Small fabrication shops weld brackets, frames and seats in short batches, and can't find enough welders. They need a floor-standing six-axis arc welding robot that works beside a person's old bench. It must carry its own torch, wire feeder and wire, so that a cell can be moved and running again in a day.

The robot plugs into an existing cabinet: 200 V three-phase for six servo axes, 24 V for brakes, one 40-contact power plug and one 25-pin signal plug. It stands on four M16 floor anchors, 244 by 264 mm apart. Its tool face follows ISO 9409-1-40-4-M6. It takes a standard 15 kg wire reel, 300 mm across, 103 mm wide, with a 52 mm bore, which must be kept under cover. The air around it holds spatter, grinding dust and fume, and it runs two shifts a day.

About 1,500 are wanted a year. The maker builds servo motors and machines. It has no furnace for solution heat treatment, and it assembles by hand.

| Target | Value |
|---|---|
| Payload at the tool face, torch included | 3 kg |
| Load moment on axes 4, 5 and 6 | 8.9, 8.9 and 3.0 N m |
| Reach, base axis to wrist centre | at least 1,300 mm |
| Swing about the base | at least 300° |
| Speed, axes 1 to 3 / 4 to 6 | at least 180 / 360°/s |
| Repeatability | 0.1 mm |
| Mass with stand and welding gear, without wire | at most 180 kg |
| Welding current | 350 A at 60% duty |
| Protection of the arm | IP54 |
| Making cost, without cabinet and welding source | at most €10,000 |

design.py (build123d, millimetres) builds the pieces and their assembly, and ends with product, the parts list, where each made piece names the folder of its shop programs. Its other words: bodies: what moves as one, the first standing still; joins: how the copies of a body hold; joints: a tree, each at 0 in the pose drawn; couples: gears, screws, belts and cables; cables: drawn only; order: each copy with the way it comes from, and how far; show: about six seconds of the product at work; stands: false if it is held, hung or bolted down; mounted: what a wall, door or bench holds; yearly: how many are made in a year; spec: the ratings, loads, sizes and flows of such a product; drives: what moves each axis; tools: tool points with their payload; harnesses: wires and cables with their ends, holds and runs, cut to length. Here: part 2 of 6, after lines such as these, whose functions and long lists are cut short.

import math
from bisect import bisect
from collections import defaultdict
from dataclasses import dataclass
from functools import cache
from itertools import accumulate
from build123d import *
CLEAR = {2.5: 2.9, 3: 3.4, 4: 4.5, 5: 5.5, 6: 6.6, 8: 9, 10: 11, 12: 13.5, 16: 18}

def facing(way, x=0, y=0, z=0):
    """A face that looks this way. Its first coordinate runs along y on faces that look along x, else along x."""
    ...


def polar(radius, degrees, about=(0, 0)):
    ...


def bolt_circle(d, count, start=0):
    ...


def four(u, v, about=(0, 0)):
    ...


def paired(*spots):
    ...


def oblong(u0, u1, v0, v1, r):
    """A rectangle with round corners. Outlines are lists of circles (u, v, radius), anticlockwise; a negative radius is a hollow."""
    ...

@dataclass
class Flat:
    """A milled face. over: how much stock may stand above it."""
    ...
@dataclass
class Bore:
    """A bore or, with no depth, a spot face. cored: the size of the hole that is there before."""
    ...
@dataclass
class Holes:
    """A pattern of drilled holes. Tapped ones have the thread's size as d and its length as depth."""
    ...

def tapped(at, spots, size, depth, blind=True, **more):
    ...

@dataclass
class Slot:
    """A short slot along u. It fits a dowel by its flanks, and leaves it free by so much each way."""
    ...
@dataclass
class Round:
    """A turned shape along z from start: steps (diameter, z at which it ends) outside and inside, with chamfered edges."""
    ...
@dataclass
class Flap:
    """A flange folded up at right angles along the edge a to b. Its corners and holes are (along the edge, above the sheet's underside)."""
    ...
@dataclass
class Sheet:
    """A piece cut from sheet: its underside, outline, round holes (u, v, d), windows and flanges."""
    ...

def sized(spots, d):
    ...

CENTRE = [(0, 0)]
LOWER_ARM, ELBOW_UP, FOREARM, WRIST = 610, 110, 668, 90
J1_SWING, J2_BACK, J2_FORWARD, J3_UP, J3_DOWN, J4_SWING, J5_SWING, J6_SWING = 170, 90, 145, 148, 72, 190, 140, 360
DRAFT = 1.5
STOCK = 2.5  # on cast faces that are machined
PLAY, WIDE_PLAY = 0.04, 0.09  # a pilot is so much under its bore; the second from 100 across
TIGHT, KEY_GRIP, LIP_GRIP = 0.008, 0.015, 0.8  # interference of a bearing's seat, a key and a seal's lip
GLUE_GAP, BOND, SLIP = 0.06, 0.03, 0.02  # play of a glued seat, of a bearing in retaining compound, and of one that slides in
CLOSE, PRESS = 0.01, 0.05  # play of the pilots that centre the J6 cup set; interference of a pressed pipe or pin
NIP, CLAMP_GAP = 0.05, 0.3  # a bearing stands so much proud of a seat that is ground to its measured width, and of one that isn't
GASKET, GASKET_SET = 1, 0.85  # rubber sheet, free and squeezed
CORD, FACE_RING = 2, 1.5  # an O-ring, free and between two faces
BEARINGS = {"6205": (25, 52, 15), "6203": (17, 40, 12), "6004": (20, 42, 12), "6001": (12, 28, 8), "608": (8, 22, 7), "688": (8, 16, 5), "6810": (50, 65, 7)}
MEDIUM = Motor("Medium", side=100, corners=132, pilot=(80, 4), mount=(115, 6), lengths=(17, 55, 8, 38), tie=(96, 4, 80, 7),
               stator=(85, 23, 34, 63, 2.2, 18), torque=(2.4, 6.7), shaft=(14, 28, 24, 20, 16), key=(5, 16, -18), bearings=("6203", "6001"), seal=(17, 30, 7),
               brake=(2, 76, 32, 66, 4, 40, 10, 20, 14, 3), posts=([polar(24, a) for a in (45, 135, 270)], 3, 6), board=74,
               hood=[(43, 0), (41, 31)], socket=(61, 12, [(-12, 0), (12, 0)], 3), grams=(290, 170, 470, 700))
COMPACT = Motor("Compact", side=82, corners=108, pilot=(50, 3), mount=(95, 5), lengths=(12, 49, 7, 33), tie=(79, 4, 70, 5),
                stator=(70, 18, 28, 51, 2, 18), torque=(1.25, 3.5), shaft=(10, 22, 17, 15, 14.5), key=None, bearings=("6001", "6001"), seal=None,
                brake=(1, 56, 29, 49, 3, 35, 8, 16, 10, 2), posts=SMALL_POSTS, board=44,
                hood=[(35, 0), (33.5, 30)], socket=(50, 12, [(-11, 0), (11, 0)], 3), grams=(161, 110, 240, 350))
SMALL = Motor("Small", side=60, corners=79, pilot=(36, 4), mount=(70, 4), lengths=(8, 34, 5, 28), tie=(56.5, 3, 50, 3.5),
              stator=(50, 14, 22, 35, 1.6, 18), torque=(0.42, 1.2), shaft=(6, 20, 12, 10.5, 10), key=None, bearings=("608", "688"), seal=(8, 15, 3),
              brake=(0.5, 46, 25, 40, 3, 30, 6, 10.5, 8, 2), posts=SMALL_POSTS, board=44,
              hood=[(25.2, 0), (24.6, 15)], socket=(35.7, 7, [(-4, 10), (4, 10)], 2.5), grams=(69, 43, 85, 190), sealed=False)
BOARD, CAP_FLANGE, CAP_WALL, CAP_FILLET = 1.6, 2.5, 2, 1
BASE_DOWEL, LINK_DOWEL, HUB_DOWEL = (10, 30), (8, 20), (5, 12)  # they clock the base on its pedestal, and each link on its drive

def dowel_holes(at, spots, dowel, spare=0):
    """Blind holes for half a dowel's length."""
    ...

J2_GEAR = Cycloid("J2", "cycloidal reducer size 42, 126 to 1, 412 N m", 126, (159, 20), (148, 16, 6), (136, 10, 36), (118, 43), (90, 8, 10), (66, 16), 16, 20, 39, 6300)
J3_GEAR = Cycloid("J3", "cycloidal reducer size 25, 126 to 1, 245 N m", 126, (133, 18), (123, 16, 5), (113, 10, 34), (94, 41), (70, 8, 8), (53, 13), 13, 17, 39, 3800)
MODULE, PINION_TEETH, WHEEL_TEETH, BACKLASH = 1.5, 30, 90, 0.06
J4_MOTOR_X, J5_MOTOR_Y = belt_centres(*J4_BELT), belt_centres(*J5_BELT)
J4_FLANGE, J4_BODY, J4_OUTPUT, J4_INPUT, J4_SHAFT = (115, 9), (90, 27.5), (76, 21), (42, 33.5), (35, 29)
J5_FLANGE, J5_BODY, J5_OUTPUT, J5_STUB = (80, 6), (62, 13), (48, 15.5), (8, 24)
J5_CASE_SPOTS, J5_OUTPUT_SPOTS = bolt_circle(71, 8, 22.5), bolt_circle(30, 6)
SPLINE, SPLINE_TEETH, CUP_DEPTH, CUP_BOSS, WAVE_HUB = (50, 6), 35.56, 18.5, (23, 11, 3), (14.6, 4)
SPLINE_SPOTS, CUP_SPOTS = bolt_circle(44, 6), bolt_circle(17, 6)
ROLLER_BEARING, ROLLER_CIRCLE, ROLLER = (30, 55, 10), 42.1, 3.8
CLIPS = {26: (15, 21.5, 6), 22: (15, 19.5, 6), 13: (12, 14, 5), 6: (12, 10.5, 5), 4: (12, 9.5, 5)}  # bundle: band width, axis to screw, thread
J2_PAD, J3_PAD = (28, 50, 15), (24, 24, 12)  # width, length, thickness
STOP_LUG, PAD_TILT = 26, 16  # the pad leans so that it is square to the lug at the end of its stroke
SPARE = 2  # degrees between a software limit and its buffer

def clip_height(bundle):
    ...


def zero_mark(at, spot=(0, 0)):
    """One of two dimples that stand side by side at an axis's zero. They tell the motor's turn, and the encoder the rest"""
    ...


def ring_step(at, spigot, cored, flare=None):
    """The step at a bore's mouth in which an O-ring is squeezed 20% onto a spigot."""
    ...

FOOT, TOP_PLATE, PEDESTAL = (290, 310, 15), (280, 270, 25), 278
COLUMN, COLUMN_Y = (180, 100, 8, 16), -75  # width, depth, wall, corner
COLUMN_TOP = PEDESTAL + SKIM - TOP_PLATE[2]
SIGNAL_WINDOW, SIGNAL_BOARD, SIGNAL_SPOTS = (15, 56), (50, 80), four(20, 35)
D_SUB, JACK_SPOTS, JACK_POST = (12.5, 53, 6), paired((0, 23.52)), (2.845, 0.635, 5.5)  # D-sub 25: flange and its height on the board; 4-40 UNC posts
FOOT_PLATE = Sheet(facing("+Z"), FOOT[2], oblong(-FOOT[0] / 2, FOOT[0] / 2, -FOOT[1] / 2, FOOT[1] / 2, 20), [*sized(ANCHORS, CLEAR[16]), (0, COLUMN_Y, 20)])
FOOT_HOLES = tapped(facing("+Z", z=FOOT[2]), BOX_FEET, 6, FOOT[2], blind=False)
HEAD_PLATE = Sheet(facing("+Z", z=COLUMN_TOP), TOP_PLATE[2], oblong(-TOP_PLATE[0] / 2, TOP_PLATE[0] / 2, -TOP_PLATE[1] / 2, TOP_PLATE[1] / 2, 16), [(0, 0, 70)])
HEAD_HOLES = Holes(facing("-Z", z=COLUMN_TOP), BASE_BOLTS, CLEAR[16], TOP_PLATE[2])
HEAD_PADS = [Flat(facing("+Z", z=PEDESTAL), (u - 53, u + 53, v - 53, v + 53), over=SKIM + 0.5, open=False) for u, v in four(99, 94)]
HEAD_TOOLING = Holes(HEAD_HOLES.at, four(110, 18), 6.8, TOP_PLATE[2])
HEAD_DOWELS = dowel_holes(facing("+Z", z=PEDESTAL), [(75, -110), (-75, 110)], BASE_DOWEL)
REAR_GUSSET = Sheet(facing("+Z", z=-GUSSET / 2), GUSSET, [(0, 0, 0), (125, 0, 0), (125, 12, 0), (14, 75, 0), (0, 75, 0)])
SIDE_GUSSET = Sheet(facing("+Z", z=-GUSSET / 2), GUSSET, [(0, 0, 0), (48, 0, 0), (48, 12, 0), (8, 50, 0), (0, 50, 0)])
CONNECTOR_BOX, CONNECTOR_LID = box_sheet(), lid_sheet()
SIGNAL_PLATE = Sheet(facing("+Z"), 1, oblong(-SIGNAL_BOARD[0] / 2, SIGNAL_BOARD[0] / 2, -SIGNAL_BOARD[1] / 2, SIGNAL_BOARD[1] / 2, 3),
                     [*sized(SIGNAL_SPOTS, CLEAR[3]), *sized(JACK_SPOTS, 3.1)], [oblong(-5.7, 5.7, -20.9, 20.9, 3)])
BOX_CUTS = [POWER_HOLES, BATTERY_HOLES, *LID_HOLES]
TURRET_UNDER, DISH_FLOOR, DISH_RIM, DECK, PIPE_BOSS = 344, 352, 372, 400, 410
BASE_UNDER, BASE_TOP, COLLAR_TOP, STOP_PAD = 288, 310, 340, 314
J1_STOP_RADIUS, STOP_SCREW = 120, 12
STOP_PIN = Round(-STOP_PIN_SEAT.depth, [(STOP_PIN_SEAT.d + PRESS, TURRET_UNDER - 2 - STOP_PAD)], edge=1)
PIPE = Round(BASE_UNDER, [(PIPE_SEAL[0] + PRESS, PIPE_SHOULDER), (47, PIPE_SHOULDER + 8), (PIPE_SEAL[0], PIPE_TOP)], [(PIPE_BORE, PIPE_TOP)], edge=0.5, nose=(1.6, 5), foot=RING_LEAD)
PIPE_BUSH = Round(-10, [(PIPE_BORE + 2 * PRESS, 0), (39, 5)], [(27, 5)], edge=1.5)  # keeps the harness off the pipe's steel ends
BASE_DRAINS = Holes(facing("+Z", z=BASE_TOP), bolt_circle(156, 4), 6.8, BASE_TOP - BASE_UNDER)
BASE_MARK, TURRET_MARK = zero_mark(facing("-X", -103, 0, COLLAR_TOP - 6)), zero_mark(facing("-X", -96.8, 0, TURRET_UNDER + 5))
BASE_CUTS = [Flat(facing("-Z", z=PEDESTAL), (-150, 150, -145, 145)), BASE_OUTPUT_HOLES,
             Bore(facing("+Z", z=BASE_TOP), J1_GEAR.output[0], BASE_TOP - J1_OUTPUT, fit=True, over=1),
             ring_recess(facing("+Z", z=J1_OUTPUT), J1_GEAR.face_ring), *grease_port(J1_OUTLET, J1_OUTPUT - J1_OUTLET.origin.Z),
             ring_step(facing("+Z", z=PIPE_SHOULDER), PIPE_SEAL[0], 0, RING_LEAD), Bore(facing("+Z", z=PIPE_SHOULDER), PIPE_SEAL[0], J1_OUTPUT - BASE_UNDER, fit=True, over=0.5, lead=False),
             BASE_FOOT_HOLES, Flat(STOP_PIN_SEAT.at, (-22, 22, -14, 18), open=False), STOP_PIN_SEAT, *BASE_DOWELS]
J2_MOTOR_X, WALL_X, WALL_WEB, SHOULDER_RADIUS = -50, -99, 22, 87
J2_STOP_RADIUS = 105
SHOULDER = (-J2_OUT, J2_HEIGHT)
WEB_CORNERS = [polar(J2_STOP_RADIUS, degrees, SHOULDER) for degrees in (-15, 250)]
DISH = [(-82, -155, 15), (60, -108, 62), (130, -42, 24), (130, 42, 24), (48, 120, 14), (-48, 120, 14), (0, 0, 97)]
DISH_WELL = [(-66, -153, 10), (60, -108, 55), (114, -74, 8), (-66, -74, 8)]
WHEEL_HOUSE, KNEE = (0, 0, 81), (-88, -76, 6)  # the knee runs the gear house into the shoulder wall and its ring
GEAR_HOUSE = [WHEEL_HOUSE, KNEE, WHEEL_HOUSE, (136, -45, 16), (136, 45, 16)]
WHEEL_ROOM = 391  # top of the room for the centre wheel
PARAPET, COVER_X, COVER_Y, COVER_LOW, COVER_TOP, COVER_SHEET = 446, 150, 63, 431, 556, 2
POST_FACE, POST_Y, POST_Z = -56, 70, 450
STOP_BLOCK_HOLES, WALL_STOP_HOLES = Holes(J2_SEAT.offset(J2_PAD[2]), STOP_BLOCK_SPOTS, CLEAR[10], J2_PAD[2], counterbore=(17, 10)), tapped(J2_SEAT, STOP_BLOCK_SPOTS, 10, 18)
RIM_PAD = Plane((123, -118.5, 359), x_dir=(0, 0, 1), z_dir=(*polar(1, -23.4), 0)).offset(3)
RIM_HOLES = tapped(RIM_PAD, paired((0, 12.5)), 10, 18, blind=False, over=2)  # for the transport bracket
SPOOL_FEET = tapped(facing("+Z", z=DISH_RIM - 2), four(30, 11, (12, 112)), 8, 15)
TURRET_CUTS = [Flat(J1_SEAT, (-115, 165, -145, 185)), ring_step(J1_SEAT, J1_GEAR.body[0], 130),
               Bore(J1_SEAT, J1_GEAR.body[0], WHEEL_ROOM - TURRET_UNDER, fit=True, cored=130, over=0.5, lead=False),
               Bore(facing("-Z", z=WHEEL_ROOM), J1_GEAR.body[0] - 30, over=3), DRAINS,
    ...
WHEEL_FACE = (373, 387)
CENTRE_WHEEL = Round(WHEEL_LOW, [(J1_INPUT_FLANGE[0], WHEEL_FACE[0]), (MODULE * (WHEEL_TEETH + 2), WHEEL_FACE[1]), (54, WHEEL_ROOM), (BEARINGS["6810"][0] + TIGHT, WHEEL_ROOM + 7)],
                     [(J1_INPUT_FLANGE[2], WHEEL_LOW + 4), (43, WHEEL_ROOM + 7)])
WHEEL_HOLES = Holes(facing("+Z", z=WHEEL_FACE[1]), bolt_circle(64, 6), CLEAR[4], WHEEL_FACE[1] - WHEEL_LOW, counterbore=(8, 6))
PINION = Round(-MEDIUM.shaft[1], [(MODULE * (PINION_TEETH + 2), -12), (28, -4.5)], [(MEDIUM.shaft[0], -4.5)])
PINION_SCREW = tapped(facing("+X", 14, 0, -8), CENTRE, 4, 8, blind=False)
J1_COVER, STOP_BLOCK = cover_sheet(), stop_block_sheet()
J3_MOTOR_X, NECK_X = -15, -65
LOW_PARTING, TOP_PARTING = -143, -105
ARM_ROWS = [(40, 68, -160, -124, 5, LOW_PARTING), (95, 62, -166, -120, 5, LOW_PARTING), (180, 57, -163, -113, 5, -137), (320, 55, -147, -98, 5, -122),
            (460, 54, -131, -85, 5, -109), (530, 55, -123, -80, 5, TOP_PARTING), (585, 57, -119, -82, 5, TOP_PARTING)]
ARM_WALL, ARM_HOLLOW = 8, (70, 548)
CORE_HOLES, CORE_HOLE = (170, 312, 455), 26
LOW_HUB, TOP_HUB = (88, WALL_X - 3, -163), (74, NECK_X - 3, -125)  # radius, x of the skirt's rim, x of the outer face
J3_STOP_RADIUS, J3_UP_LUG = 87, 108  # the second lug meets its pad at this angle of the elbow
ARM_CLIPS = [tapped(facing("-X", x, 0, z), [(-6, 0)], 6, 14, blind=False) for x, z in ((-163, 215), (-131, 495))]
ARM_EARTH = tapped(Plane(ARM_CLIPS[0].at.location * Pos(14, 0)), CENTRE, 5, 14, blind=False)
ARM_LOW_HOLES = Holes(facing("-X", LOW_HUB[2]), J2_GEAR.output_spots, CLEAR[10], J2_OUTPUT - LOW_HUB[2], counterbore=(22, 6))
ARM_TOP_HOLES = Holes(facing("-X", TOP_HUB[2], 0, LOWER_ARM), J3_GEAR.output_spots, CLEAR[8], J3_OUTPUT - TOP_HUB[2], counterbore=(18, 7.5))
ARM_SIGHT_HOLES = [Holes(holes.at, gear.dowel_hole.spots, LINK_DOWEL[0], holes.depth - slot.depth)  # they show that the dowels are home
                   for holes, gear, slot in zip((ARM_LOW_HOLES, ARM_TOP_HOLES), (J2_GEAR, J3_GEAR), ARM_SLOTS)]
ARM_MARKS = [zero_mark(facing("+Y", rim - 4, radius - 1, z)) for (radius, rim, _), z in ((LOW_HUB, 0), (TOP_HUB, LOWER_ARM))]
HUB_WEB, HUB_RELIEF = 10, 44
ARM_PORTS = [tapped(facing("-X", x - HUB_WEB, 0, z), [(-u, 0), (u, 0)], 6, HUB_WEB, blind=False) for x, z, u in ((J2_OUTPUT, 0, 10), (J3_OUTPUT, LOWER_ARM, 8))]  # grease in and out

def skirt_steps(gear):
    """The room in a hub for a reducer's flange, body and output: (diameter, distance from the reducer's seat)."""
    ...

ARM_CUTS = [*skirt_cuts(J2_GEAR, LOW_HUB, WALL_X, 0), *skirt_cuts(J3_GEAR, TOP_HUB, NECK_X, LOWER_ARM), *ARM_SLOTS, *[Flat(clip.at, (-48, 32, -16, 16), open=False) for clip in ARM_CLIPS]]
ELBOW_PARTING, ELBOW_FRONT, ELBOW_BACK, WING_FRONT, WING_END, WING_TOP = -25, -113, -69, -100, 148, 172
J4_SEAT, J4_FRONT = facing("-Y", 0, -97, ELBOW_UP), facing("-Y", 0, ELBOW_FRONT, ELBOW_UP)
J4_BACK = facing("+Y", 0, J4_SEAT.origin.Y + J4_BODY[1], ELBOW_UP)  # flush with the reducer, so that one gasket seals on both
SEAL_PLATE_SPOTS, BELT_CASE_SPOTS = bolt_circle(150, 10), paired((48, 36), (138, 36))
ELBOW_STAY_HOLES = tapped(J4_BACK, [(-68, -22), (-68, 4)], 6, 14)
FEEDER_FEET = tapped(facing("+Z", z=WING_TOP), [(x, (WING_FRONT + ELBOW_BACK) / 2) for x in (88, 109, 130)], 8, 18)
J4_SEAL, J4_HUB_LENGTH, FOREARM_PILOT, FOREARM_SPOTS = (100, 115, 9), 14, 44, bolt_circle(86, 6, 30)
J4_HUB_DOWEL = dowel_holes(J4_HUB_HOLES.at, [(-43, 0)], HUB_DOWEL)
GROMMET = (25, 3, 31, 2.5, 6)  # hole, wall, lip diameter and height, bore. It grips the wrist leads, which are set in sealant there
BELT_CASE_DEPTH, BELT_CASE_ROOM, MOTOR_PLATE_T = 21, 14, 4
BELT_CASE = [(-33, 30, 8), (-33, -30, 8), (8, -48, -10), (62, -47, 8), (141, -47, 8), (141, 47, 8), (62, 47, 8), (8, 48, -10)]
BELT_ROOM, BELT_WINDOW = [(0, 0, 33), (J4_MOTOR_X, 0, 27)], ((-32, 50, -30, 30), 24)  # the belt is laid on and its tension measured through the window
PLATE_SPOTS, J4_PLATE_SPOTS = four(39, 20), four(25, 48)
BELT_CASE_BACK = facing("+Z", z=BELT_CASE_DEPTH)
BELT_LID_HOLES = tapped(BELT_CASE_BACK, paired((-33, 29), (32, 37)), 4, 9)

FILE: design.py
BELT_CASE_GASKET = Sheet(facing("+Z"), GASKET, BELT_CASE, sized(BELT_CASE_SPOTS, CLEAR[4]), [BELT_ROOM])
BELT_LID_GASKET = Sheet(BELT_CASE_BACK, GASKET, [(-33, 30, 7), (-33, -30, 7), (32, -37, 6), (51, -37, 6), (51, 37, 6), (32, 37, 6)], sized(BELT_LID_HOLES.spots, CLEAR[4]), [oblong(*BELT_WINDOW[0], BELT_WINDOW[1])])
BELT_LID = Sheet(BELT_CASE_BACK.offset(GASKET_SET), GROMMET[1], BELT_LID_GASKET.outline, [*BELT_LID_GASKET.holes, (0, 0, GROMMET[0])])
# the slots let a motor slide 1.5 each way to tension its belt
MOTOR_PLATES = {m: Sheet(facing("-Z"), MOTOR_PLATE_T, oblong(-long, long, -wide, wide, 5), [(0, 0, m.pilot[0] + 0.2)], [sized([(u - 1.5, v), (u + 1.5, v)], CLEAR[m.mount[1]] / 2) for u, v in spots])
                for m, long, wide, spots in ((SMALL, 47, 32, PLATE_SPOTS), (COMPACT, 42, 55, J4_PLATE_SPOTS))}
MOTOR_PLATE_HOLES = {m: Holes(facing("-Z", z=-MOTOR_PLATE_T), m.mounts, CLEAR[m.mount[1]], MOTOR_PLATE_T, countersink=2.25 * m.mount[1]) for m in MOTOR_PLATES}
ELBOW_STAY = Sheet(J4_BACK, 6, [(-58, 34.5, 4), (-78, 34.5, 4), (-90, 30, -6), (-156, -4, 10), (-156, -34, 10), (-63, -24, 9)], sized(ELBOW_STAY_HOLES.spots, CLEAR[6]))
J3_UP_PAD = Pos(J4_BACK.origin.Y + ELBOW_STAY.t + J3_PAD[1] / 2, 84) * Rot(0, 0, 90)  # on the stay's foot, with the housing behind it
STAY_CLIP = tapped(J4_BACK.offset(ELBOW_STAY.t), [(-152, -6)], 6, ELBOW_STAY.t, blind=False)

# ---------------------------------------------------------------- forearm

FOREARM_ROOT = FOREARM + J4_SEAT.origin.Y - J4_OUTPUT[1] - J4_HUB_LENGTH
FOREARM_FLANGE, TUBE, TUBE_WALL = (102, 10), 70, 6
FORK, FORK_DEPTH, CABLE_FACE, CABLE_FLOOR, BELT_FACE, EAR = 44, 106, 65, 50, -56, 54
CABLE_SIDE = [(-52, 0, 22), (0, 0, EAR), (287, -27, 10), (287, 27, 10), (0, 0, EAR)]
CABLE_WELL = [(-52, 0, 11), (0, 0, EAR - 10), (278, -20, 7), (278, 20, 7), (0, 0, EAR - 10)]
BELT_SIDE = [(0, 0, EAR), (196, -30, 12), (196, 30, 12)]
BELT_HUMP = [(0, 0, 45), (188, -27, 9), (188, 27, 9)]
# rows along the forearm's neck and tube: (y, half height, right x, left x, fullness, x of the parting line)
NECK_ROWS = [(185, 41, -54, 58, 6, 0), (215, 39, -51, 58, 5, 0), (290, 35.5, -39, 56, 3, 0), (345, TUBE / 2, -TUBE / 2, 38, 2.1, 0),
             (400, TUBE / 2, -TUBE / 2, TUBE / 2, 2, 0), (FOREARM_ROOT - 6, TUBE / 2, -TUBE / 2, TUBE / 2, 2, 0)]
MOTOR_BAY = (FORK_DEPTH + 6, 200, 34)  # from y, to y, half height
J5_SEAT, PIVOT_SEAT = facing("-X", BELT_FACE), facing("+X", CABLE_FLOOR)
CABLE_COVER_HOLES = tapped(facing("+X", CABLE_FACE), [(-68, 0), *paired((0, 48), (140, 40), (282, 31.5))], 4, 8)
BELT_COVER_HOLES = tapped(J5_SEAT, [*paired((-35, 34.5), (75, 44.5), (202.5, 18))], 3, 7)
J5_PLATE_HOLES = tapped(J5_SEAT, [(J5_MOTOR_Y + u, v) for u, v in PLATE_SPOTS], 4, 8)
PIVOT_SPOTS = bolt_circle(62, 4, 45)
EAR_CLIP = tapped(facing("+X", CABLE_FLOOR, 94, -22), CENTRE, 5, CABLE_FLOOR - FORK, blind=False)
BAY_CLIP = tapped(facing("+X", -clip_height(6), 262, -CLIPS[6][1]), CENTRE, 5, 10)
FOREARM_HOLES = Holes(facing("+Y", y=FOREARM_ROOT), FOREARM_SPOTS, CLEAR[6], FOREARM_FLANGE[1])
FOREARM_MARKS = [zero_mark(facing("+Z", 0, FOREARM_ROOT - 5, FOREARM_FLANGE[0] / 2)), zero_mark(facing("+Z", -FORK - 4, 0, EAR - 0.8))]
FOREARM_CUTS = [Flat(CABLE_COVER_HOLES.at, (-80, 305, -60, 60), open=False), Bore(PIVOT_SEAT, 74), Flat(EAR_CLIP.at, (-12, 24, -11, 20), open=False), Bore(BAY_CLIP.at, 24, over=4), CABLE_COVER_HOLES,
                tapped(PIVOT_SEAT, PIVOT_SPOTS, 3, CABLE_FLOOR - FORK, blind=False), EAR_CLIP,
                Flat(J5_SEAT, (-60, 215, -60, 60), open=False), Bore(J5_SEAT, J5_BODY[0], 13, fit=True, over=0.5), Bore(facing("-X", FORK), 54, 9.5, fit=True, over=1),
                Flat(facing("-X", -FORK, J5_MOTOR_Y), (-32, 32, -31.5, 31.5), over=15, corner=8, open=False),
                Flat(facing("-X", -FORK, J5_MOTOR_Y), (15, 44, -10, 10), over=15, corner=8, open=False),
                tapped(J5_SEAT, J5_CASE_SPOTS, 3, 7), BELT_COVER_HOLES, J5_PLATE_HOLES,
                Flat(FOREARM_HOLES.at, (-60, 60, -60, 60)), Bore(FOREARM_HOLES.at, FOREARM_PILOT, 12, fit=True, cored=36, over=0.5), FOREARM_HOLES,
                dowel_holes(FOREARM_HOLES.at, J4_HUB_DOWEL.spots, HUB_DOWEL, 0.5)]
CABLE_GASKET = Sheet(CABLE_COVER_HOLES.at, GASKET, [(u, v, r - 1) for u, v, r in CABLE_SIDE], sized(CABLE_COVER_HOLES.spots, CLEAR[4]), [[(u, v, r - 2) for u, v, r in CABLE_WELL]])
CABLE_COVER = Sheet(CABLE_COVER_HOLES.at.offset(GASKET_SET), 3, CABLE_GASKET.outline, CABLE_GASKET.holes)
BELT_GASKET = Sheet(J5_SEAT, GASKET, BELT_SIDE, sized(BELT_COVER_HOLES.spots, CLEAR[3]), [[(u, v, r - 2) for u, v, r in BELT_HUMP]])
BELT_COVER_DEPTH, BELT_COVER_WALL = 29, 3

# ---------------------------------------------------------------- wrist

WRIST_SIDE, WRIST_FRONT, WRIST_BACK, J6_MOTOR_Y = 42, -58, 65, -28
# sections of the wrist housing: (y, half width, lowest z, highest z, lower and upper corner radius)
WRIST_ROWS = [(WRIST_FRONT - STOCK, 40, -40, 40, 38, 38), (-50, 41, -40.5, 53, 33, 34), (-38, 43, -41, 62, 24, 26), (-15, 44, -41.5, 68, 14, 15), (WRIST_BACK + STOCK, 46, -43.5, 72, 12, 12)]
WRIST_ROOM = [(J6_MOTOR_Y + 2, 32, -32, 58, 10, 16), (WRIST_BACK + STOCK, 34, -34.5, 65, 10, 10)]
J6_FRONT, J6_MOTOR_SEAT, SPLINE_SEAT, TOOL_FACE = facing("-Y", y=WRIST_FRONT), facing("+Y", y=J6_MOTOR_Y), facing("-Y", y=-36.5), facing("-Y", y=-WRIST)
ROLLER_SEAT = 6  # from the housing's front face to the crossed roller bearing
J6_SEAL, RING_SPOTS = (50, 58, 4), bolt_circle(70, 6)
WRIST_COVER_HOLES = tapped(facing("+Y", y=WRIST_BACK, z=15), four(38, 38), 3, 7)
J6_MOTOR_HOLES = Holes(J6_FRONT, SMALL.mounts, CLEAR[4], J6_MOTOR_Y - WRIST_FRONT, counterbore=(7.5, 7))
WRIST_OUTPUT = facing("-X", BELT_FACE + J5_OUTPUT[1])
WRIST_INSIDE = facing("+X", -35)
WRIST_SPIGOT = Round(0, [(ROLLER_BEARING[1], ROLLER_SEAT)])
WRIST_CUTS = [Flat(WRIST_COVER_HOLES.at, (-60, 60, -70, 70)), Flat(J6_MOTOR_SEAT, (-31.5, 31.5, -31.5, 31.5), over=3, open=False), WRIST_COVER_HOLES,
              Flat(facing("+X", WRIST_SIDE), (-75, 80, -55, 85)), Bore(facing("+X", WRIST_SIDE), BEARINGS["6810"][1] + BOND, BEARINGS["6810"][2], fit=True, over=0.5),
              Bore(facing("+X", WRIST_SIDE - 7), 58, 4, over=0.5), Bore(WRIST_INSIDE, 40, over=4),
              Flat(facing("-X", -WRIST_SIDE), (-75, 80, -85, 55)), Bore(facing("-X", -WRIST_SIDE), J5_OUTPUT[0], WRIST_SIDE + WRIST_OUTPUT.origin.X, fit=True, over=0.5),
              Holes(WRIST_OUTPUT, J5_OUTPUT_SPOTS, CLEAR[4], 6), zero_mark(facing("-X", -WRIST_SIDE, 0, EAR + 3)),
              Bore(J6_FRONT.offset(ROLLER_SEAT), 64, cored=40), Bore(J6_FRONT.offset(ROLLER_SEAT), SPLINE[0], SPLINE_SEAT.origin.Y - WRIST_FRONT + ROLLER_SEAT, fit=True, cored=42, over=0.5),
              Bore(SPLINE_SEAT, SMALL.pilot[0], 9, fit=True, over=0.5), ring_step(J6_MOTOR_SEAT, SMALL.pilot[0], 0), J6_MOTOR_HOLES, tapped(J6_FRONT, RING_SPOTS, 3, 8)]
SPLINE_HOLES = tapped(SPLINE_SEAT, SPLINE_SPOTS, 3, J6_MOTOR_Y - SPLINE_SEAT.origin.Y, blind=False)
PIVOT = Round(WRIST_SIDE - 7 - CABLE_FLOOR, [(BEARINGS["6810"][0] - BOND, WRIST_SIDE + 0.5 - CABLE_FLOOR), (54 - PLAY, 0), (70, 2.5)], [(44, 2.5)], edge=0.8)
PIVOT_HOLES = Holes(facing("+Z", z=PIVOT.end), PIVOT_SPOTS, CLEAR[3], PIVOT.end)
BEARING_RING = Round(CLAMP_GAP, [(80, 22)], [(ROLLER_BEARING[1] + 1.6 * CORD, 1.3 * CORD), (ROLLER_BEARING[1] + CLOSE, ROLLER_SEAT + ROLLER_BEARING[2]), (51, 18), (J6_SEAL[1], 22)], edge=0.6)
RING_HOLES = Holes(facing("+Z", z=BEARING_RING.end), RING_SPOTS, CLEAR[3], BEARING_RING.end, counterbore=(6, 3.5))
RING_MARK, FLANGE_MARK = zero_mark(RING_HOLES.at, (0, -33)), zero_mark(facing("-Y", 0, -J6_SEAL[0] / 2, -6))
# tool face to ISO 9409-1-40-4-M6
TOOL_FLANGE = Round(-32, [(CUP_BOSS[1] - CLOSE, NIP - 26), (ROLLER_BEARING[0] + TIGHT, -16), (38, -15), (50, 0)], edge=0.4)
TOOL_RECESS, TOOL_SPOTS, TOOL_DOWEL = (25, 5), bolt_circle(40, 4, 45), [(0, 20)]
TOOL_CUTS = [Bore(facing("+Z"), *TOOL_RECESS, fit=True, over=0.5), tapped(facing("+Z"), TOOL_SPOTS, 6, 10), Holes(facing("+Z"), TOOL_DOWEL, 6, 7, blind=True, reamed=True),
             tapped(facing("-Z", z=TOOL_FLANGE.outside[0][1]), CUP_SPOTS, 3, 7)]
CLAMP_DISC = Round(0, [(38, 3)], [(CUP_BOSS[1] + PLAY, 3)], edge=0.3)
CLAMP_DISC_HOLES = Holes(facing("+Z", z=CLAMP_DISC.end), CUP_SPOTS, CLEAR[3], CLAMP_DISC.end)
WRIST_GASKET = Sheet(WRIST_COVER_HOLES.at, GASKET, oblong(-WRIST_SIDE, WRIST_SIDE, -56.5, 58, 9), sized(WRIST_COVER_HOLES.spots, CLEAR[3]), [oblong(-33, 33, -49, 49, 10)])
WRIST_COVER = Sheet(WRIST_COVER_HOLES.at.offset(GASKET_SET), 3, WRIST_GASKET.outline, WRIST_GASKET.holes)

# ---------------------------------------------------------------- torch, from the tool face: z forward, y up

TORCH_OFFSET, TORCH_BODY, TORCH_BACK, NECK_START = 135, 38, 48, 200
TORCH_NECK, NECK_STRAIGHT, NECK_RADIUS, NECK_BEND, NECK_RUN, NOZZLE, STICK_OUT = 17, 40, 60, 50, 28, (21, 78), 12
TORCH_SPACER = Round(-4, [(TOOL_RECESS[0] - PLAY, 0), (54, 12)], edge=0.6)
SPACER_CUTS = [Holes(facing("+Z", z=TORCH_SPACER.end), TOOL_SPOTS, CLEAR[6], TORCH_SPACER.end), Holes(facing("+Z", z=TORCH_SPACER.end), TOOL_DOWEL, 6.1, TORCH_SPACER.end)]
HOLDER_WIDTH, HOLDER_T, HOLDER_TOP, HOLDER_END = 30, 14, 104, 200
PLATE_FRONT = TORCH_SPACER.end + HOLDER_T
TORCH_PLATE = [(0, 0, 27), (HOLDER_WIDTH / 2 - 3, HOLDER_TOP - 3, 3), (3 - HOLDER_WIDTH / 2, HOLDER_TOP - 3, 3)]
HOLDER_SPOTS = [(-7.5, HOLDER_TOP - HOLDER_T / 2), (7.5, HOLDER_TOP - HOLDER_T / 2)]
PLATE_TOOL_HOLES = Holes(facing("+Z", z=PLATE_FRONT), TOOL_SPOTS, CLEAR[6], HOLDER_T, counterbore=(11, 4))
PLATE_ARM_HOLES = Holes(facing("+Z", z=PLATE_FRONT), HOLDER_SPOTS, CLEAR[5], HOLDER_T)
TORCH_PLATE_CUTS = [PLATE_TOOL_HOLES, PLATE_ARM_HOLES, Holes(facing("+Z", z=PLATE_FRONT), TOOL_DOWEL, 6.1, HOLDER_T)]
TORCH_CLAMP = Round(152, [(66, 198)], [(TORCH_BODY + 4, 198)], edge=1)
CLAMP_SCREWS, CLAMP_SLIT, CLAMP_FOOT = (163, 187), 3, TORCH_OFFSET - HOLDER_TOP
TORCH_ARM_HOLES = Holes(facing("-Y", y=HOLDER_TOP - HOLDER_T), [(0, z) for z in CLAMP_SCREWS], CLEAR[5], HOLDER_T, counterbore=(10, 6))
TORCH_ARM_CUTS = [TORCH_ARM_HOLES, tapped(facing("-Z", z=PLATE_FRONT), [(u, -v) for u, v in HOLDER_SPOTS], 5, 13)]
PINCH_HOLES = Holes(facing("+X", 26, 26.5), [(0, z) for z in CLAMP_SCREWS], CLEAR[5], 25, counterbore=(9.5, 14))
CLAMP_CUTS = [Flat(facing("-Y", y=-CLAMP_FOOT), (-25, 25, 140, 210)), tapped(facing("-Y", y=-CLAMP_FOOT), TORCH_ARM_HOLES.spots, 5, 11, blind=False),
              PINCH_HOLES, tapped(facing("+X", 0, 26.5), PINCH_HOLES.spots, 5, 24, blind=False)]

# ---------------------------------------------------------------- wire feeder, on the elbow

FEEDER = (82, 160, -118, 140, 185, 350)
FEEDER_SPOTS = four(20, 111, (121, 0))
WIRE_X, WIRE_Z, DRIVE_Y = 58, 238, (-25, 95)  # the wire's line through the rolls
FEED_AXIS, FEEDER_WALL, FEEDER_VENTS = 35, 2, [(y, z) for y in (-25, 62) for z in (286, 302, 318)]
TORCH_SOCKET, WIRE_INLET = facing("-Y", WIRE_X, DRIVE_Y[0], WIRE_Z), facing("+Y", WIRE_X, DRIVE_Y[1], WIRE_Z)
WELD_STUD = tapped(facing("-X", WIRE_X + 4, 80, WIRE_Z - 27), CENTRE, 8, 14)
DRIVE_HOLES = Holes(facing("-X", WIRE_X + 4, FEED_AXIS, WIRE_Z), [(0, -31), (0, 31)], CLEAR[5], FEEDER[0] + FEEDER_WALL - WIRE_X - 4)
FEED_MOTOR_HOLES = tapped(DRIVE_HOLES.at.offset(-DRIVE_HOLES.depth), DRIVE_HOLES.spots, 5, 13)
# The roll drive carries the welding current. It lies in a plastic cradle, under a cover, and its screws are bushed
CRADLE, CRADLE_END, CRADLE_HALF, CRADLE_FRONT, ROLL_COVER = 4, 8, 43, 35, 2
DRIVE_BUSH = Round(CRADLE + FEEDER_WALL - DRIVE_HOLES.depth - 2, [(8, 0), (12, 2)], [(5.3, 2)], edge=0.2)
CRADLE_HOLES = tapped(facing("-X", CRADLE_FRONT, 0, WIRE_Z + 32), [(DRIVE_Y[0] - CRADLE_END / 2, 0), (DRIVE_Y[1] + CRADLE_END / 2, 0)], 4, 10)
FEEDER_FRONT, FEEDER_KEYS = facing("-Y", (FEEDER[0] + FEEDER[1]) / 2, FEEDER[2]), (246, 226, 210)  # gas test, wire forward, wire back
FEEDER_SOCKET, GAS_INLET = facing("+Y", 138, FEEDER[3], 215), facing("+Y", 108, FEEDER[3], 215)
TRAY, TRAY_INNER, TRAY_OUTER, TRAY_FLANGE = 5, 78, 157, 23
FEEDER_TRAY = Sheet(facing("-Z", z=WING_TOP + TRAY), TRAY, oblong(TRAY_INNER, TRAY_OUTER, -148, 120, 0), [*[(x, -y, CLEAR[8]) for x, y in FEEDER_FEET.spots], *[(x, -y, 10.2) for x, y in FEEDER_SPOTS]],
                    flaps=[Flap((TRAY_OUTER, -148), (TRAY_OUTER, 64), [(212, TRAY_FLANGE), (0, TRAY_FLANGE)]),
                           Flap((TRAY_INNER, 36), (TRAY_INNER, -148), [(184, TRAY_FLANGE), (0, TRAY_FLANGE)])], radius=TRAY)
FEEDER_BUSH = Round(0.2 - TRAY, [(10, 0), (18, FEEDER[4] - WING_TOP - TRAY)], [(6.4, FEEDER[4] - WING_TOP - TRAY)])
FEEDER_WASHER = Round(0, [(18, 5)], [(6.4, 5)])  # 8 mm of creepage from the steel washer to the tray
FEEDER_HOLES = tapped(facing("-Z", z=FEEDER[4]), [(x, -y) for x, y in FEEDER_SPOTS], 6, 10, blind=False)

# ---------------------------------------------------------------- spool case, on the turret

SPOOL = facing("+X", -60, 196, 613)  # inside the arc on which the elbow swings back, between the paths of lower arm and feeder
SPOOL_STAY, SPOOL_PLATE, SPOOL_RIM = 8, 4, 173
SPOOL_CASE, SPOOL_WALL, SPOOL_RIBS = (162, 158, 131), 2.5, (45, 72, 95, 116, 136)  # radius at the rim and at the face, depth
REEL, REEL_SEAT, REEL_NUT = (300, 103, 52), 18, (48, 72, 10)  # wire spool S 300
SPINDLE_SPOTS = bolt_circle(50, 3, 90)
SPINDLE_HOLES = tapped(facing("-Z", z=SPOOL_PLATE), [(u, -v) for u, v in SPINDLE_SPOTS], 8, 10, blind=False)
WIRE_EXIT = (-40, 115, 61)  # the wire leaves the half-empty reel on its tangent: degrees above the horizontal, radius, distance from the back
SPOUT = polar(SPOOL_CASE[0] - 10, WIRE_EXIT[0], polar(WIRE_EXIT[1] + 17, WIRE_EXIT[0] - 90))  # under the case, out of the elbow's way
SPOOL_OUTLINE = [(0, 0, SPOOL_CASE[0]), (*SPOUT, 10)]
CASE_FLANGE, CASE_EAR, EAR_HOLE = SPOOL_CASE[0] + 3, 6, 4.8  # ISO 273 coarse for M4, as the moulding's shrinkage varies
CASE_SPOTS = [polar(SPOOL_CASE[0] + CASE_EAR, degrees, polar(aside, degrees + 90)) for degrees, aside in ((50, 0), (170, 0), (WIRE_EXIT[0], -84))]
SPOOL_LEAN = math.degrees(math.atan2(SPOOL_CASE[0] - SPOOL_CASE[1], SPOOL_CASE[2]))
SPOOL_SEAM, SPOOL_JOINT, LID_PLAY, LATCHES = 76, 84, 0.4, ((120, 0), (WIRE_EXIT[0], -60))  # the lid's edge and the case's rim, from the back; each latch's degrees and offset


def on_spool_wall(degrees, z, aside=0):
    """The case's outside at a distance from the back; its second coordinate runs toward the lid."""
    return Plane(Rot(0, 0, degrees) * facing("+X", SPOOL_CASE[0], aside, SPOOL_PLATE).location * Rot(-SPOOL_LEAN, 0, 0) * Pos(0, (z - SPOOL_PLATE) / math.cos(math.radians(SPOOL_LEAN))))


def spool_flange(top=CASE_FLANGE):
    """The outline round the case and its three screws, with this radius over the top."""
    rear, front, low = sized(CASE_SPOTS, CASE_EAR)
    return [rear, (0, 0, top), front, (0, 0, CASE_FLANGE), (*SPOUT, 13), low, (0, 0, CASE_FLANGE)]


def spool_stay_sheet():
    low, y = SPOOL_FEET.at.origin.Z, SPOOL.origin.Y
    edge, high = SPOOL.origin.X + 10, SPOOL.origin.Z - low
    return Sheet(SPOOL_FEET.at, SPOOL_STAY, [(-26, 95, 5), (50, 95, 5), (45, 150, 10), (-10, y + 40, 10), (edge, y + 50, 0), (edge, y - 50, 0), (-31, 140, 0)],
                 sized(SPOOL_FEET.spots, CLEAR[8]), radius=10,
                 flaps=[Flap((edge, y + 50), (edge, y - 50), [(100, high + 20), (80, high + 45), (20, high + 45), (0, high + 20)], [(50 - u, high + v, CLEAR[8]) for u, v in SPINDLE_SPOTS])])


SPOOL_BRACKET = spool_stay_sheet()
SPOOL_BACK = Sheet(facing("+Z"), SPOOL_PLATE, spool_flange(SPOOL_RIM), sized(SPINDLE_SPOTS, CLEAR[8]))
SPOOL_BACK_HOLES = tapped(facing("+Z", z=SPOOL_PLATE), CASE_SPOTS, 4, SPOOL_PLATE, blind=False)
WIRE_OUTLET = on_spool_wall(WIRE_EXIT[0], WIRE_EXIT[2], -WIRE_EXIT[1])
OUTLET = (20, 10, 45, 100, 36)  # thread, its length, height, radius and length of its bell mouth, which bends the wire no more than the reel's core does
WIRE_OUTLET_HOLE = Holes(WIRE_OUTLET, CENTRE, OUTLET[0] + 0.5, 4)
LATCH_SPOTS = [(0, -50), (0, -59)]
LATCH_HOLES = [Holes(on_spool_wall(degrees, SPOOL_JOINT + SPOOL_WALL, aside), LATCH_SPOTS, CLEAR[3], 4) for degrees, aside in LATCHES]

# ---------------------------------------------------------------- modelling helpers


def tangents(circles, inset=0):
    """For each circle of an outline: where the outline meets it, the middle of its arc, where it leaves, and its radius."""
    circles = [(u, v, r - inset) for u, v, r in circles]
    normals = []
    for (u, v, r), (p, q, s) in zip(circles, circles[1:] + circles[:1]):
        normals.append(math.degrees(math.atan2(q - v, p - u) - math.acos((r - s) / math.hypot(p - u, q - v))))
    arcs = []
    for k, (u, v, r) in enumerate(circles):
        turn = (normals[k] - normals[k - 1]) % 360 - 360 * (r < 0)
        arcs.append((*[polar(r, normals[k - 1] + turn * part, (u, v)) for part in (0, 0.5, 1)], r))
    return arcs


def outline(circles, at=Plane.XY, inset=0):
    """The closed line that runs round a list of circles."""
    if len(circles) == 1:
        return at * Pos(*circles[0][:2]) * Wire.make_circle(circles[0][2] - inset)
    arcs, edges = tangents(circles, inset), []
    for (a, middle, b, r), following in zip(arcs, arcs[1:] + arcs[:1]):
        if r:
            edges.append(Edge.make_three_point_arc(a, middle, b))
        edges.append(Edge.make_line(b, following[0]))
    return at * Wire(edges)


def prism(circles, at, height):
    return Solid.extrude(Face(outline(circles, at)), at.z_dir * height)


def drafted(circles, at, *heights, edge=0, draft=DRAFT, inset=0):
    """An outline drawn from a parting plane to one or two heights, with draft and rounded far edges."""
    levels = sorted({0, *heights})
    solid = Solid.make_loft([outline(circles, at.offset(h), inset + abs(h) * math.tan(math.radians(draft))) for h in levels], ruled=True)
    far = [e for e in solid.edges() if any(all(abs(at.to_local_coords(e @ t).Z - h) < 1e-3 for t in (0, 0.5)) for h in heights)]
    return solid.fillet(edge, far) if edge else solid


def revolved(profile, at=Plane.XY):
    """A profile of points (radius, z) turned about a plane's normal."""
    return at * Solid.revolve(Face(Wire.make_polygon([(r, 0, z) for r, z in profile])), 360, Axis.Z)


def sleeve(outside, inside, z0, z1, at=Plane.XY):
    return revolved([(inside / 2, z0), (outside / 2, z0), (outside / 2, z1), (inside / 2, z1)], at)


def block(x0, x1, y0, y1, z0, z1):
    return Solid.make_box(x1 - x0, y1 - y0, z1 - z0, Plane((x0, y0, z0)))


def section(x, half, z0, z1, fullness, mid):
    """A link's outline across its length: two full curves that lean in from the parting line."""
    edges = []
    for high in (z1 - mid, z0 - mid):
        lean = math.tan(math.radians(DRAFT)) * abs(high)
        turns = [k * math.pi / 400 for k in range(401)]
        rise = [math.sin(t) ** (2 / fullness) if 0 < k < 400 else 0 for k, t in enumerate(turns)]
        fine = [Vector(x, (half - lean * r) * math.copysign(abs(math.cos(t)) ** (2 / fullness), math.cos(t)), mid + high * r) for t, r in zip(turns, rise)]
        run = [0, *accumulate((b - a).length for a, b in zip(fine, fine[1:]))]
        spots = [(bisect(run, s := run[-1] * k / 16) - 1, s) for k in range(1, 16)]
        points = [fine[0], *(fine[i] + (fine[i + 1] - fine[i]) * ((s - run[i]) / (run[i + 1] - run[i])) for i, s in spots), fine[-1]]
        ways = [Vector(0, -lean, way * high).normalized() * (run[-1] / 16) for way in (1, -1)]
        edges.append(Edge.make_spline(points, ways, parameters=list(range(17)), scale=False))
    return Wire(edges)


def row_at(rows, x):
    """A row between the given ones, on curves that never overshoot them."""
    rates = [[(v - u) / (b[0] - a[0]) for u, v in zip(a, b)] for a, b in zip(rows, rows[1:])]
    slopes = [rates[0], *([2 * p * q / (p + q) if p * q > 0 else 0 for p, q in zip(a, b)] for a, b in zip(rates, rates[1:])), rates[-1]]
    k = min(max(bisect([r[0] for r in rows], x) - 1, 0), len(rows) - 2)
    h = rows[k + 1][0] - rows[k][0]
    t = (x - rows[k][0]) / h
    return [(1 + 2 * t) * (1 - t) ** 2 * a + t * (1 - t) ** 2 * h * p + t * t * (3 - 2 * t) * b + t * t * (t - 1) * h * q for a, b, p, q in zip(rows[k], rows[k + 1], slopes[k], slopes[k + 1])]


def even_rows(rows, span=None):
    start, end = span or (rows[0][0], rows[-1][0])
    return [row_at(rows, start + (end - start) * k / 19) for k in range(20)]


def flowing(rows, at, wall=0, span=None):
    """A smooth body through rows or, with a wall, the room inside it."""
    return Solid.make_loft([at * section(x, half - wall, z0 + wall, z1 - wall, n, mid) for x, half, z0, z1, n, mid in even_rows(rows, span)])


def cutters(cut):
    """What one machining feature takes away."""
    if isinstance(cut, Flat):
        return [prism(oblong(*cut.span, cut.corner), cut.at, cut.over)]
    if isinstance(cut, Slot):
        return [prism(cut.outline, cut.at, -cut.depth)]
    r = cut.d / 2
    if isinstance(cut, Bore):
        wide, long = cut.flare or (0.4, 0.4)
        mouth = [(r, -long), (r + wide, 0), (r + wide, cut.over)] if cut.flare or cut.fit and cut.lead else [(r, cut.over)]
        return [revolved([(0, -cut.depth), (r, -cut.depth), *mouth, (0, cut.over)], cut.at)]
    if cut.blind:
        core = cut.drill / 2
        profile = [(0, -cut.drill_depth - core * math.tan(math.radians(20))), (core, -cut.drill_depth), (core, -cut.depth), (r, -cut.depth)]
    else:
        profile = [(0, -cut.depth - 0.2), (r, -cut.depth - 0.2)]
    if cut.counterbore:
        profile += [(r, -cut.counterbore[1]), (cut.counterbore[0] / 2, -cut.counterbore[1])]
    if cut.countersink:
        profile += [(r, r - cut.countersink / 2), (cut.countersink / 2, 0)]
    tool = revolved(list(dict.fromkeys([*profile, (profile[-1][0], cut.over), (0, cut.over)])))
    return [cut.at.location * Pos(u, v) * tool for u, v in cut.spots]


def machine(*cuts):
    """Cuts faces, bores and holes into the part that is being built."""
    for cut in cuts:
        add(cutters(cut), mode=Mode.SUBTRACT)


def blend(casting, shape, radius):
    """Adds a shape to the casting that is being built, with a fillet where the two meet."""
    add(shape)
    fillet(casting.edges(Select.NEW), radius)


def turned(shape, *cuts):
    with BuildPart() as piece:
        with BuildSketch(Plane.XZ):
            Polygon(*shape.profile, align=None)
        revolve(axis=Axis.Z)
        machine(*cuts)
    return piece.part


def folded(sheet, *cuts):
    def plate(at, circles, holes, windows):
        add(prism(circles, at, sheet.t))
        for opening in [*([(u, v, d / 2)] for u, v, d in holes), *windows]:
            add(prism(opening, at, sheet.t), mode=Mode.SUBTRACT)

    outer = sheet.radius + sheet.t
    with BuildPart() as piece:
        plate(sheet.at, sheet.outline, sheet.holes, sheet.windows)
        for flap in sheet.flaps:
            a, b, up = sheet.at.from_local_coords(flap.a), sheet.at.from_local_coords(flap.b), sheet.at.z_dir
            along = (b - a).normalized()
            out = along.cross(up)
            revolve(Face(Wire.make_polygon([a, b, b + up * sheet.t, a + up * sheet.t])), Axis(a + up * outer, -along), 90)
            plate(Plane(a + out * sheet.radius, along, out), sized([(0, outer), ((b - a).length, outer), *flap.corners], 0), flap.holes, flap.windows)
        machine(*cuts)
    return piece.part

def octagon(across, corner=0):
    return [(*polar((across / 2 - corner) / math.cos(math.pi / 8), 22.5 + 45 * k), corner) for k in range(8)]


def tooth_gaps(teeth, z0, z1):
    """What the hob takes from a blank: involute gaps at 20 degrees, with a tooth on +x."""
    pitch = MODULE * teeth / 2
    base, root, tip = pitch * math.cos(math.radians(20)), pitch - 1.25 * MODULE, pitch + 1.1 * MODULE

    def half_gap(r):
        roll = [math.tan(a) - a for a in (math.acos(min(base / r, 1)), math.radians(20))]
        return math.degrees(math.pi / (2 * teeth) + BACKLASH / (2 * pitch) + roll[0] - roll[1])

    flanks = [[polar(r, side * half_gap(r)) for r in (root, pitch, tip)] for side in (1, -1)]
    gap = Wire([*(Edge.make_three_point_arc(*flank) for flank in flanks), *(Edge.make_line(flanks[0][k], flanks[1][k]) for k in (0, 2))])
    tool = Solid.extrude(Face(gap), (0, 0, z1 - z0))
    return [Pos(0, 0, z0) * Rot(0, 0, 360 * (k + 0.5) / teeth) * tool for k in range(teeth)]


# ---------------------------------------------------------------- pedestal, base and turret


def make_foot_plate():
    return folded(FOOT_PLATE, FOOT_HOLES)


def make_head_plate():
    return folded(HEAD_PLATE, HEAD_HOLES, HEAD_TOOLING, *HEAD_PADS, HEAD_DOWELS)


def make_column():
    wide, deep, wall, corner = COLUMN
    with BuildPart() as column:
        with BuildSketch():
            RectangleRounded(wide, deep, corner)
            RectangleRounded(wide - 2 * wall, deep - 2 * wall, corner - wall, mode=Mode.SUBTRACT)
        extrude(amount=COLUMN_TOP - FOOT[2])
    return column.part


def make_rear_gusset():
    return folded(REAR_GUSSET)


def make_side_gusset():
    return folded(SIDE_GUSSET)


def make_connector_box():
    return folded(CONNECTOR_BOX, *BOX_CUTS)


def make_connector_lid():
    return folded(CONNECTOR_LID)


def make_signal_plate():
    return folded(SIGNAL_PLATE)


def make_signal_board():
    with BuildPart() as board:
        with BuildSketch():
            Rectangle(*SIGNAL_BOARD)
            with Locations(*SIGNAL_SPOTS, *JACK_SPOTS):
                Circle(1.6, mode=Mode.SUBTRACT)
        extrude(amount=BOARD)
    return board.part


def base_casting():
    x, y, parting = TOP_PLATE[0] / 2, TOP_PLATE[1] / 2, facing("+Z", z=BASE_UNDER)
    with BuildPart() as base:
        add(drafted(oblong(-x, x, -y, y, 16), parting, BASE_TOP - BASE_UNDER, edge=4))
        for u, v in four(x - 46, y - 46):  # feet
            add(drafted(oblong(u - 45, u + 45, v - 45, v + 45, 15), parting, PEDESTAL - STOCK - BASE_UNDER))
        add(revolved([(92, BASE_TOP - 1), (107, BASE_TOP - 1), (104, BASE_TOP + 3), (103, COLLAR_TOP - 2), (101, COLLAR_TOP), (96, COLLAR_TOP), (95, BASE_TOP + 3)]))  # collar round the reducer
        add(drafted([(u, J1_STOP_RADIUS, 13) for u in (-6, 6)], facing("+Z", z=BASE_TOP - 6), STOP_PAD + STOCK - BASE_TOP + 6))  # pad round the stop pin, longer the way it is pushed
    return base.part


def make_base():
    with BuildPart() as base:
        add(base_casting())
        machine(*BASE_CUTS, BASE_DRAINS, BASE_MARK)
    return base.part


def make_cable_pipe():
    return turned(PIPE)


def make_pipe_bush():
    return turned(PIPE_BUSH)


def make_j1_stop_pin():
    return turned(STOP_PIN)


def make_j2_stop_block():
    return folded(STOP_BLOCK, STOP_BLOCK_HOLES)


def turret_casting():
    low = TURRET_UNDER - STOCK
    parting, wall, deck = facing("+Z", z=low), facing("+X", WALL_X - STOCK), facing("+Z", z=DECK - 6)
    with BuildPart() as turret:
        add(drafted(DISH, parting, DISH_RIM - low, edge=3))
        add(drafted([(*tuple(RIM_PAD.from_local_coords((0, v, -5)))[:2], 5.4) for v in (-22, 22)], parting, DISH_RIM - 2 - low, edge=2))  # pad on the rim
        add(drafted(DISH_WELL, facing("+Z", z=DISH_RIM), DISH_FLOOR - DISH_RIM, edge=4, draft=3), mode=Mode.SUBTRACT)
        blend(turret, drafted(GEAR_HOUSE, facing("+Z", z=DISH_FLOOR - 2), DECK + STOCK - DISH_FLOOR + 2, edge=3), 2)
        add(drafted([(0, 0, 93)], facing("+Z", z=DISH_FLOOR - 2), 18, edge=2))  # metal for the reducer's screws
        blend(turret, drafted([(0, -J1_STOP_RADIUS, 12)], facing("+Z", z=DISH_FLOOR - 2), 17, edge=2), 2)  # and for the stop
        blend(turret, drafted([(0, 0, 36)], deck, PIPE_BOSS + STOCK - DECK + 6), 2)
        for rail, top in ((oblong(142, 153, -52, 52, 4), PARAPET), (oblong(44, 148, -63, -52, 4), COVER_LOW + 2)):  # parapet that carries the motor cover
            add(drafted(rail, facing("+Z", z=DISH_FLOOR - 2), top - DISH_FLOOR + 2, draft=1))
        add(drafted(oblong(POST_FACE - 4, POST_FACE + 16, POST_Y - 12, POST_Y + 30, 6), facing("+Z", z=DISH_RIM - 6), POST_Z + 18 - DISH_RIM, edge=3))  # harness post
        # shoulder wall: a web that carries the buffers, and the ring between motor and reducer
        add(prism([(*SHOULDER, SHOULDER_RADIUS - 1), (*WEB_CORNERS[1], 14), (-158, low + 13, 12), (-22, low + 13, 12), (*WEB_CORNERS[0], 14)], wall, WALL_WEB + STOCK))
        ring = prism([(*SHOULDER, SHOULDER_RADIUS), (-160, low + 14, 12), (-85, low + 14, 12)], wall, J2_MOTOR_X - WALL_X + 2 * STOCK)
        add(ring.fillet(2, ring.edges().group_by(Axis.X)[-1]))
        on_deck = turret.edges().filter_by_position(Axis.Z, DECK + STOCK - 0.1, DECK + STOCK + 0.1)
        fillet([edge for edge in on_deck if edge.center().X < J2_MOTOR_X and edge.center().Y < KNEE[1] / 2], 2)  # where wall and ring stand on the knee
        bow = [(J2_MOTOR_X, [(-168, 347), (-204, 404), (-192, 404), (-156, 350)]), (30, [(-167, 347), (-168, 371), (-161, 371), (-158, 350)])]
        add(Solid.make_loft([Wire.make_polygon([(x, y, z) for y, z in corners]) for x, corners in bow], ruled=True))  # gusset from the ring to the rim
        add(prism([(*SHOULDER, 52)], wall, 60), mode=Mode.SUBTRACT)
        add(drafted([(0, 0, 67.5)], parting, WHEEL_ROOM - STOCK - low, edge=4, draft=2), mode=Mode.SUBTRACT)
    return turret.part


def make_turret():
    with BuildPart() as turret:
        add(turret_casting())
        machine(*TURRET_CUTS, RIM_HOLES, TURRET_MARK)
    return turret.part


def make_centre_wheel():
    with BuildPart() as wheel:
        add(turned(CENTRE_WHEEL, WHEEL_HOLES))
        add(tooth_gaps(WHEEL_TEETH, *WHEEL_FACE), mode=Mode.SUBTRACT)
    return wheel.part


def make_j1_pinion():
    with BuildPart() as pinion:
        add(turned(PINION, PINION_SCREW))
        add(tooth_gaps(PINION_TEETH, PINION.start, PINION.outside[0][1]), mode=Mode.SUBTRACT)
        add(hub_keyway(MEDIUM.shaft[0], MEDIUM.key[0], PINION.start, PINION.end), mode=Mode.SUBTRACT)
    return pinion.part


def make_j1_motor_cover():
    return folded(J1_COVER)


# ---------------------------------------------------------------- lower arm

ALONG_ARM = Plane((0, 0, 0), x_dir=(0, 0, 1), z_dir=(1, 0, 0))


def arm_hub(hub, parting, z):
    radius, rim, face = hub
    slope, back = math.tan(math.radians(DRAFT)), parting - face
    solid = revolved([(0, rim + STOCK), (radius - slope * (rim + STOCK - parting), rim + STOCK), (radius, parting), (radius - slope * back, face), (0, face)], facing("+X", z=z))
    return solid.fillet(16, solid.edges().filter_by(GeomType.CIRCLE).sort_by(Axis.X)[:1])


def arm_hub_pockets(gear, hub, seat_x, z):
    profile, mouth = [(0, hub[1] + STOCK + 1)], hub[1] + STOCK + 1
    for d, far in skirt_steps(gear):
        floor = seat_x - far + STOCK
        profile += [(d / 2 - 2, mouth), (d / 2 - 3.2, floor)]
        mouth = floor
    dimple = gear.output_bolts[0] / 2 - 14
    return [revolved([*profile, (HUB_RELIEF / 2 + 2, mouth), (HUB_RELIEF / 2, mouth - 2 * STOCK), (0, mouth - 2 * STOCK)], facing("+X", z=z)),
            revolved([(0, hub[2] - 1), (dimple, hub[2] - 1), (dimple - 6, seat_x - gear.output[1] - HUB_WEB), (0, seat_x - gear.output[1] - HUB_WEB)], facing("+X", z=z))]


@cache
def arm_outside():
    with BuildPart() as arm:
        add(flowing(ARM_ROWS, ALONG_ARM))
        blend(arm, arm_hub(LOW_HUB, LOW_PARTING, 0), 10)
        blend(arm, arm_hub(TOP_HUB, TOP_PARTING, LOWER_ARM), 8)
        for z, back, root, tip in ((J2_STOP_RADIUS, -22, -126, LOW_HUB[1]), (LOWER_ARM - J3_STOP_RADIUS, 18, -86, TOP_HUB[1])):  # stop lugs, run into their hubs
            add(drafted([(0, z, STOP_LUG / 2), (0, z + back, STOP_LUG / 2)], facing("+X", root), tip - root, edge=2))
        lug = [(*polar(r, J3_UP_LUG - J3_UP - SPARE, (0, LOWER_ARM)), STOP_LUG / 2) for r in (J3_STOP_RADIUS, J3_STOP_RADIUS - 22)]
        add(drafted(lug, facing("+X", TOP_PARTING), -4, TOP_HUB[1] - TOP_PARTING, edge=2))  # J3's second lug, for its upward end
        for clip in ARM_CLIPS:  # pads for the harness clips
            add(drafted(oblong(-36, 23, -11, 11, 6), clip.at.offset(-10), 10 + STOCK, draft=3))
        add([*arm_hub_pockets(J2_GEAR, LOW_HUB, WALL_X, 0), *arm_hub_pockets(J3_GEAR, TOP_HUB, NECK_X, LOWER_ARM)], mode=Mode.SUBTRACT)
    return arm.part


def core_prints():
    return [drafted([(0, z, CORE_HOLE / 2 + 1)], facing("+X", row_at(ARM_ROWS, z)[5]), -42, 42, draft=2.5) for z in CORE_HOLES]


@cache
def arm_core():
    with BuildPart() as core:
        add(flowing(ARM_ROWS, ALONG_ARM, ARM_WALL, ARM_HOLLOW))
        add([sleeve(2 * hub[0] + 2, 0, -200, 0, facing("+X", z=z)) for hub, z in ((LOW_HUB, 0), (TOP_HUB, LOWER_ARM))], mode=Mode.SUBTRACT)
        add(core_prints())
    return core.part


def make_lower_arm():
    with BuildPart() as arm:
        add(arm_outside())
        add(arm_core(), mode=Mode.SUBTRACT)
        machine(*ARM_CUTS, ARM_LOW_HOLES, ARM_TOP_HOLES, *ARM_PORTS, *ARM_CLIPS, ARM_EARTH, *ARM_SIGHT_HOLES, *ARM_MARKS)
    return arm.part
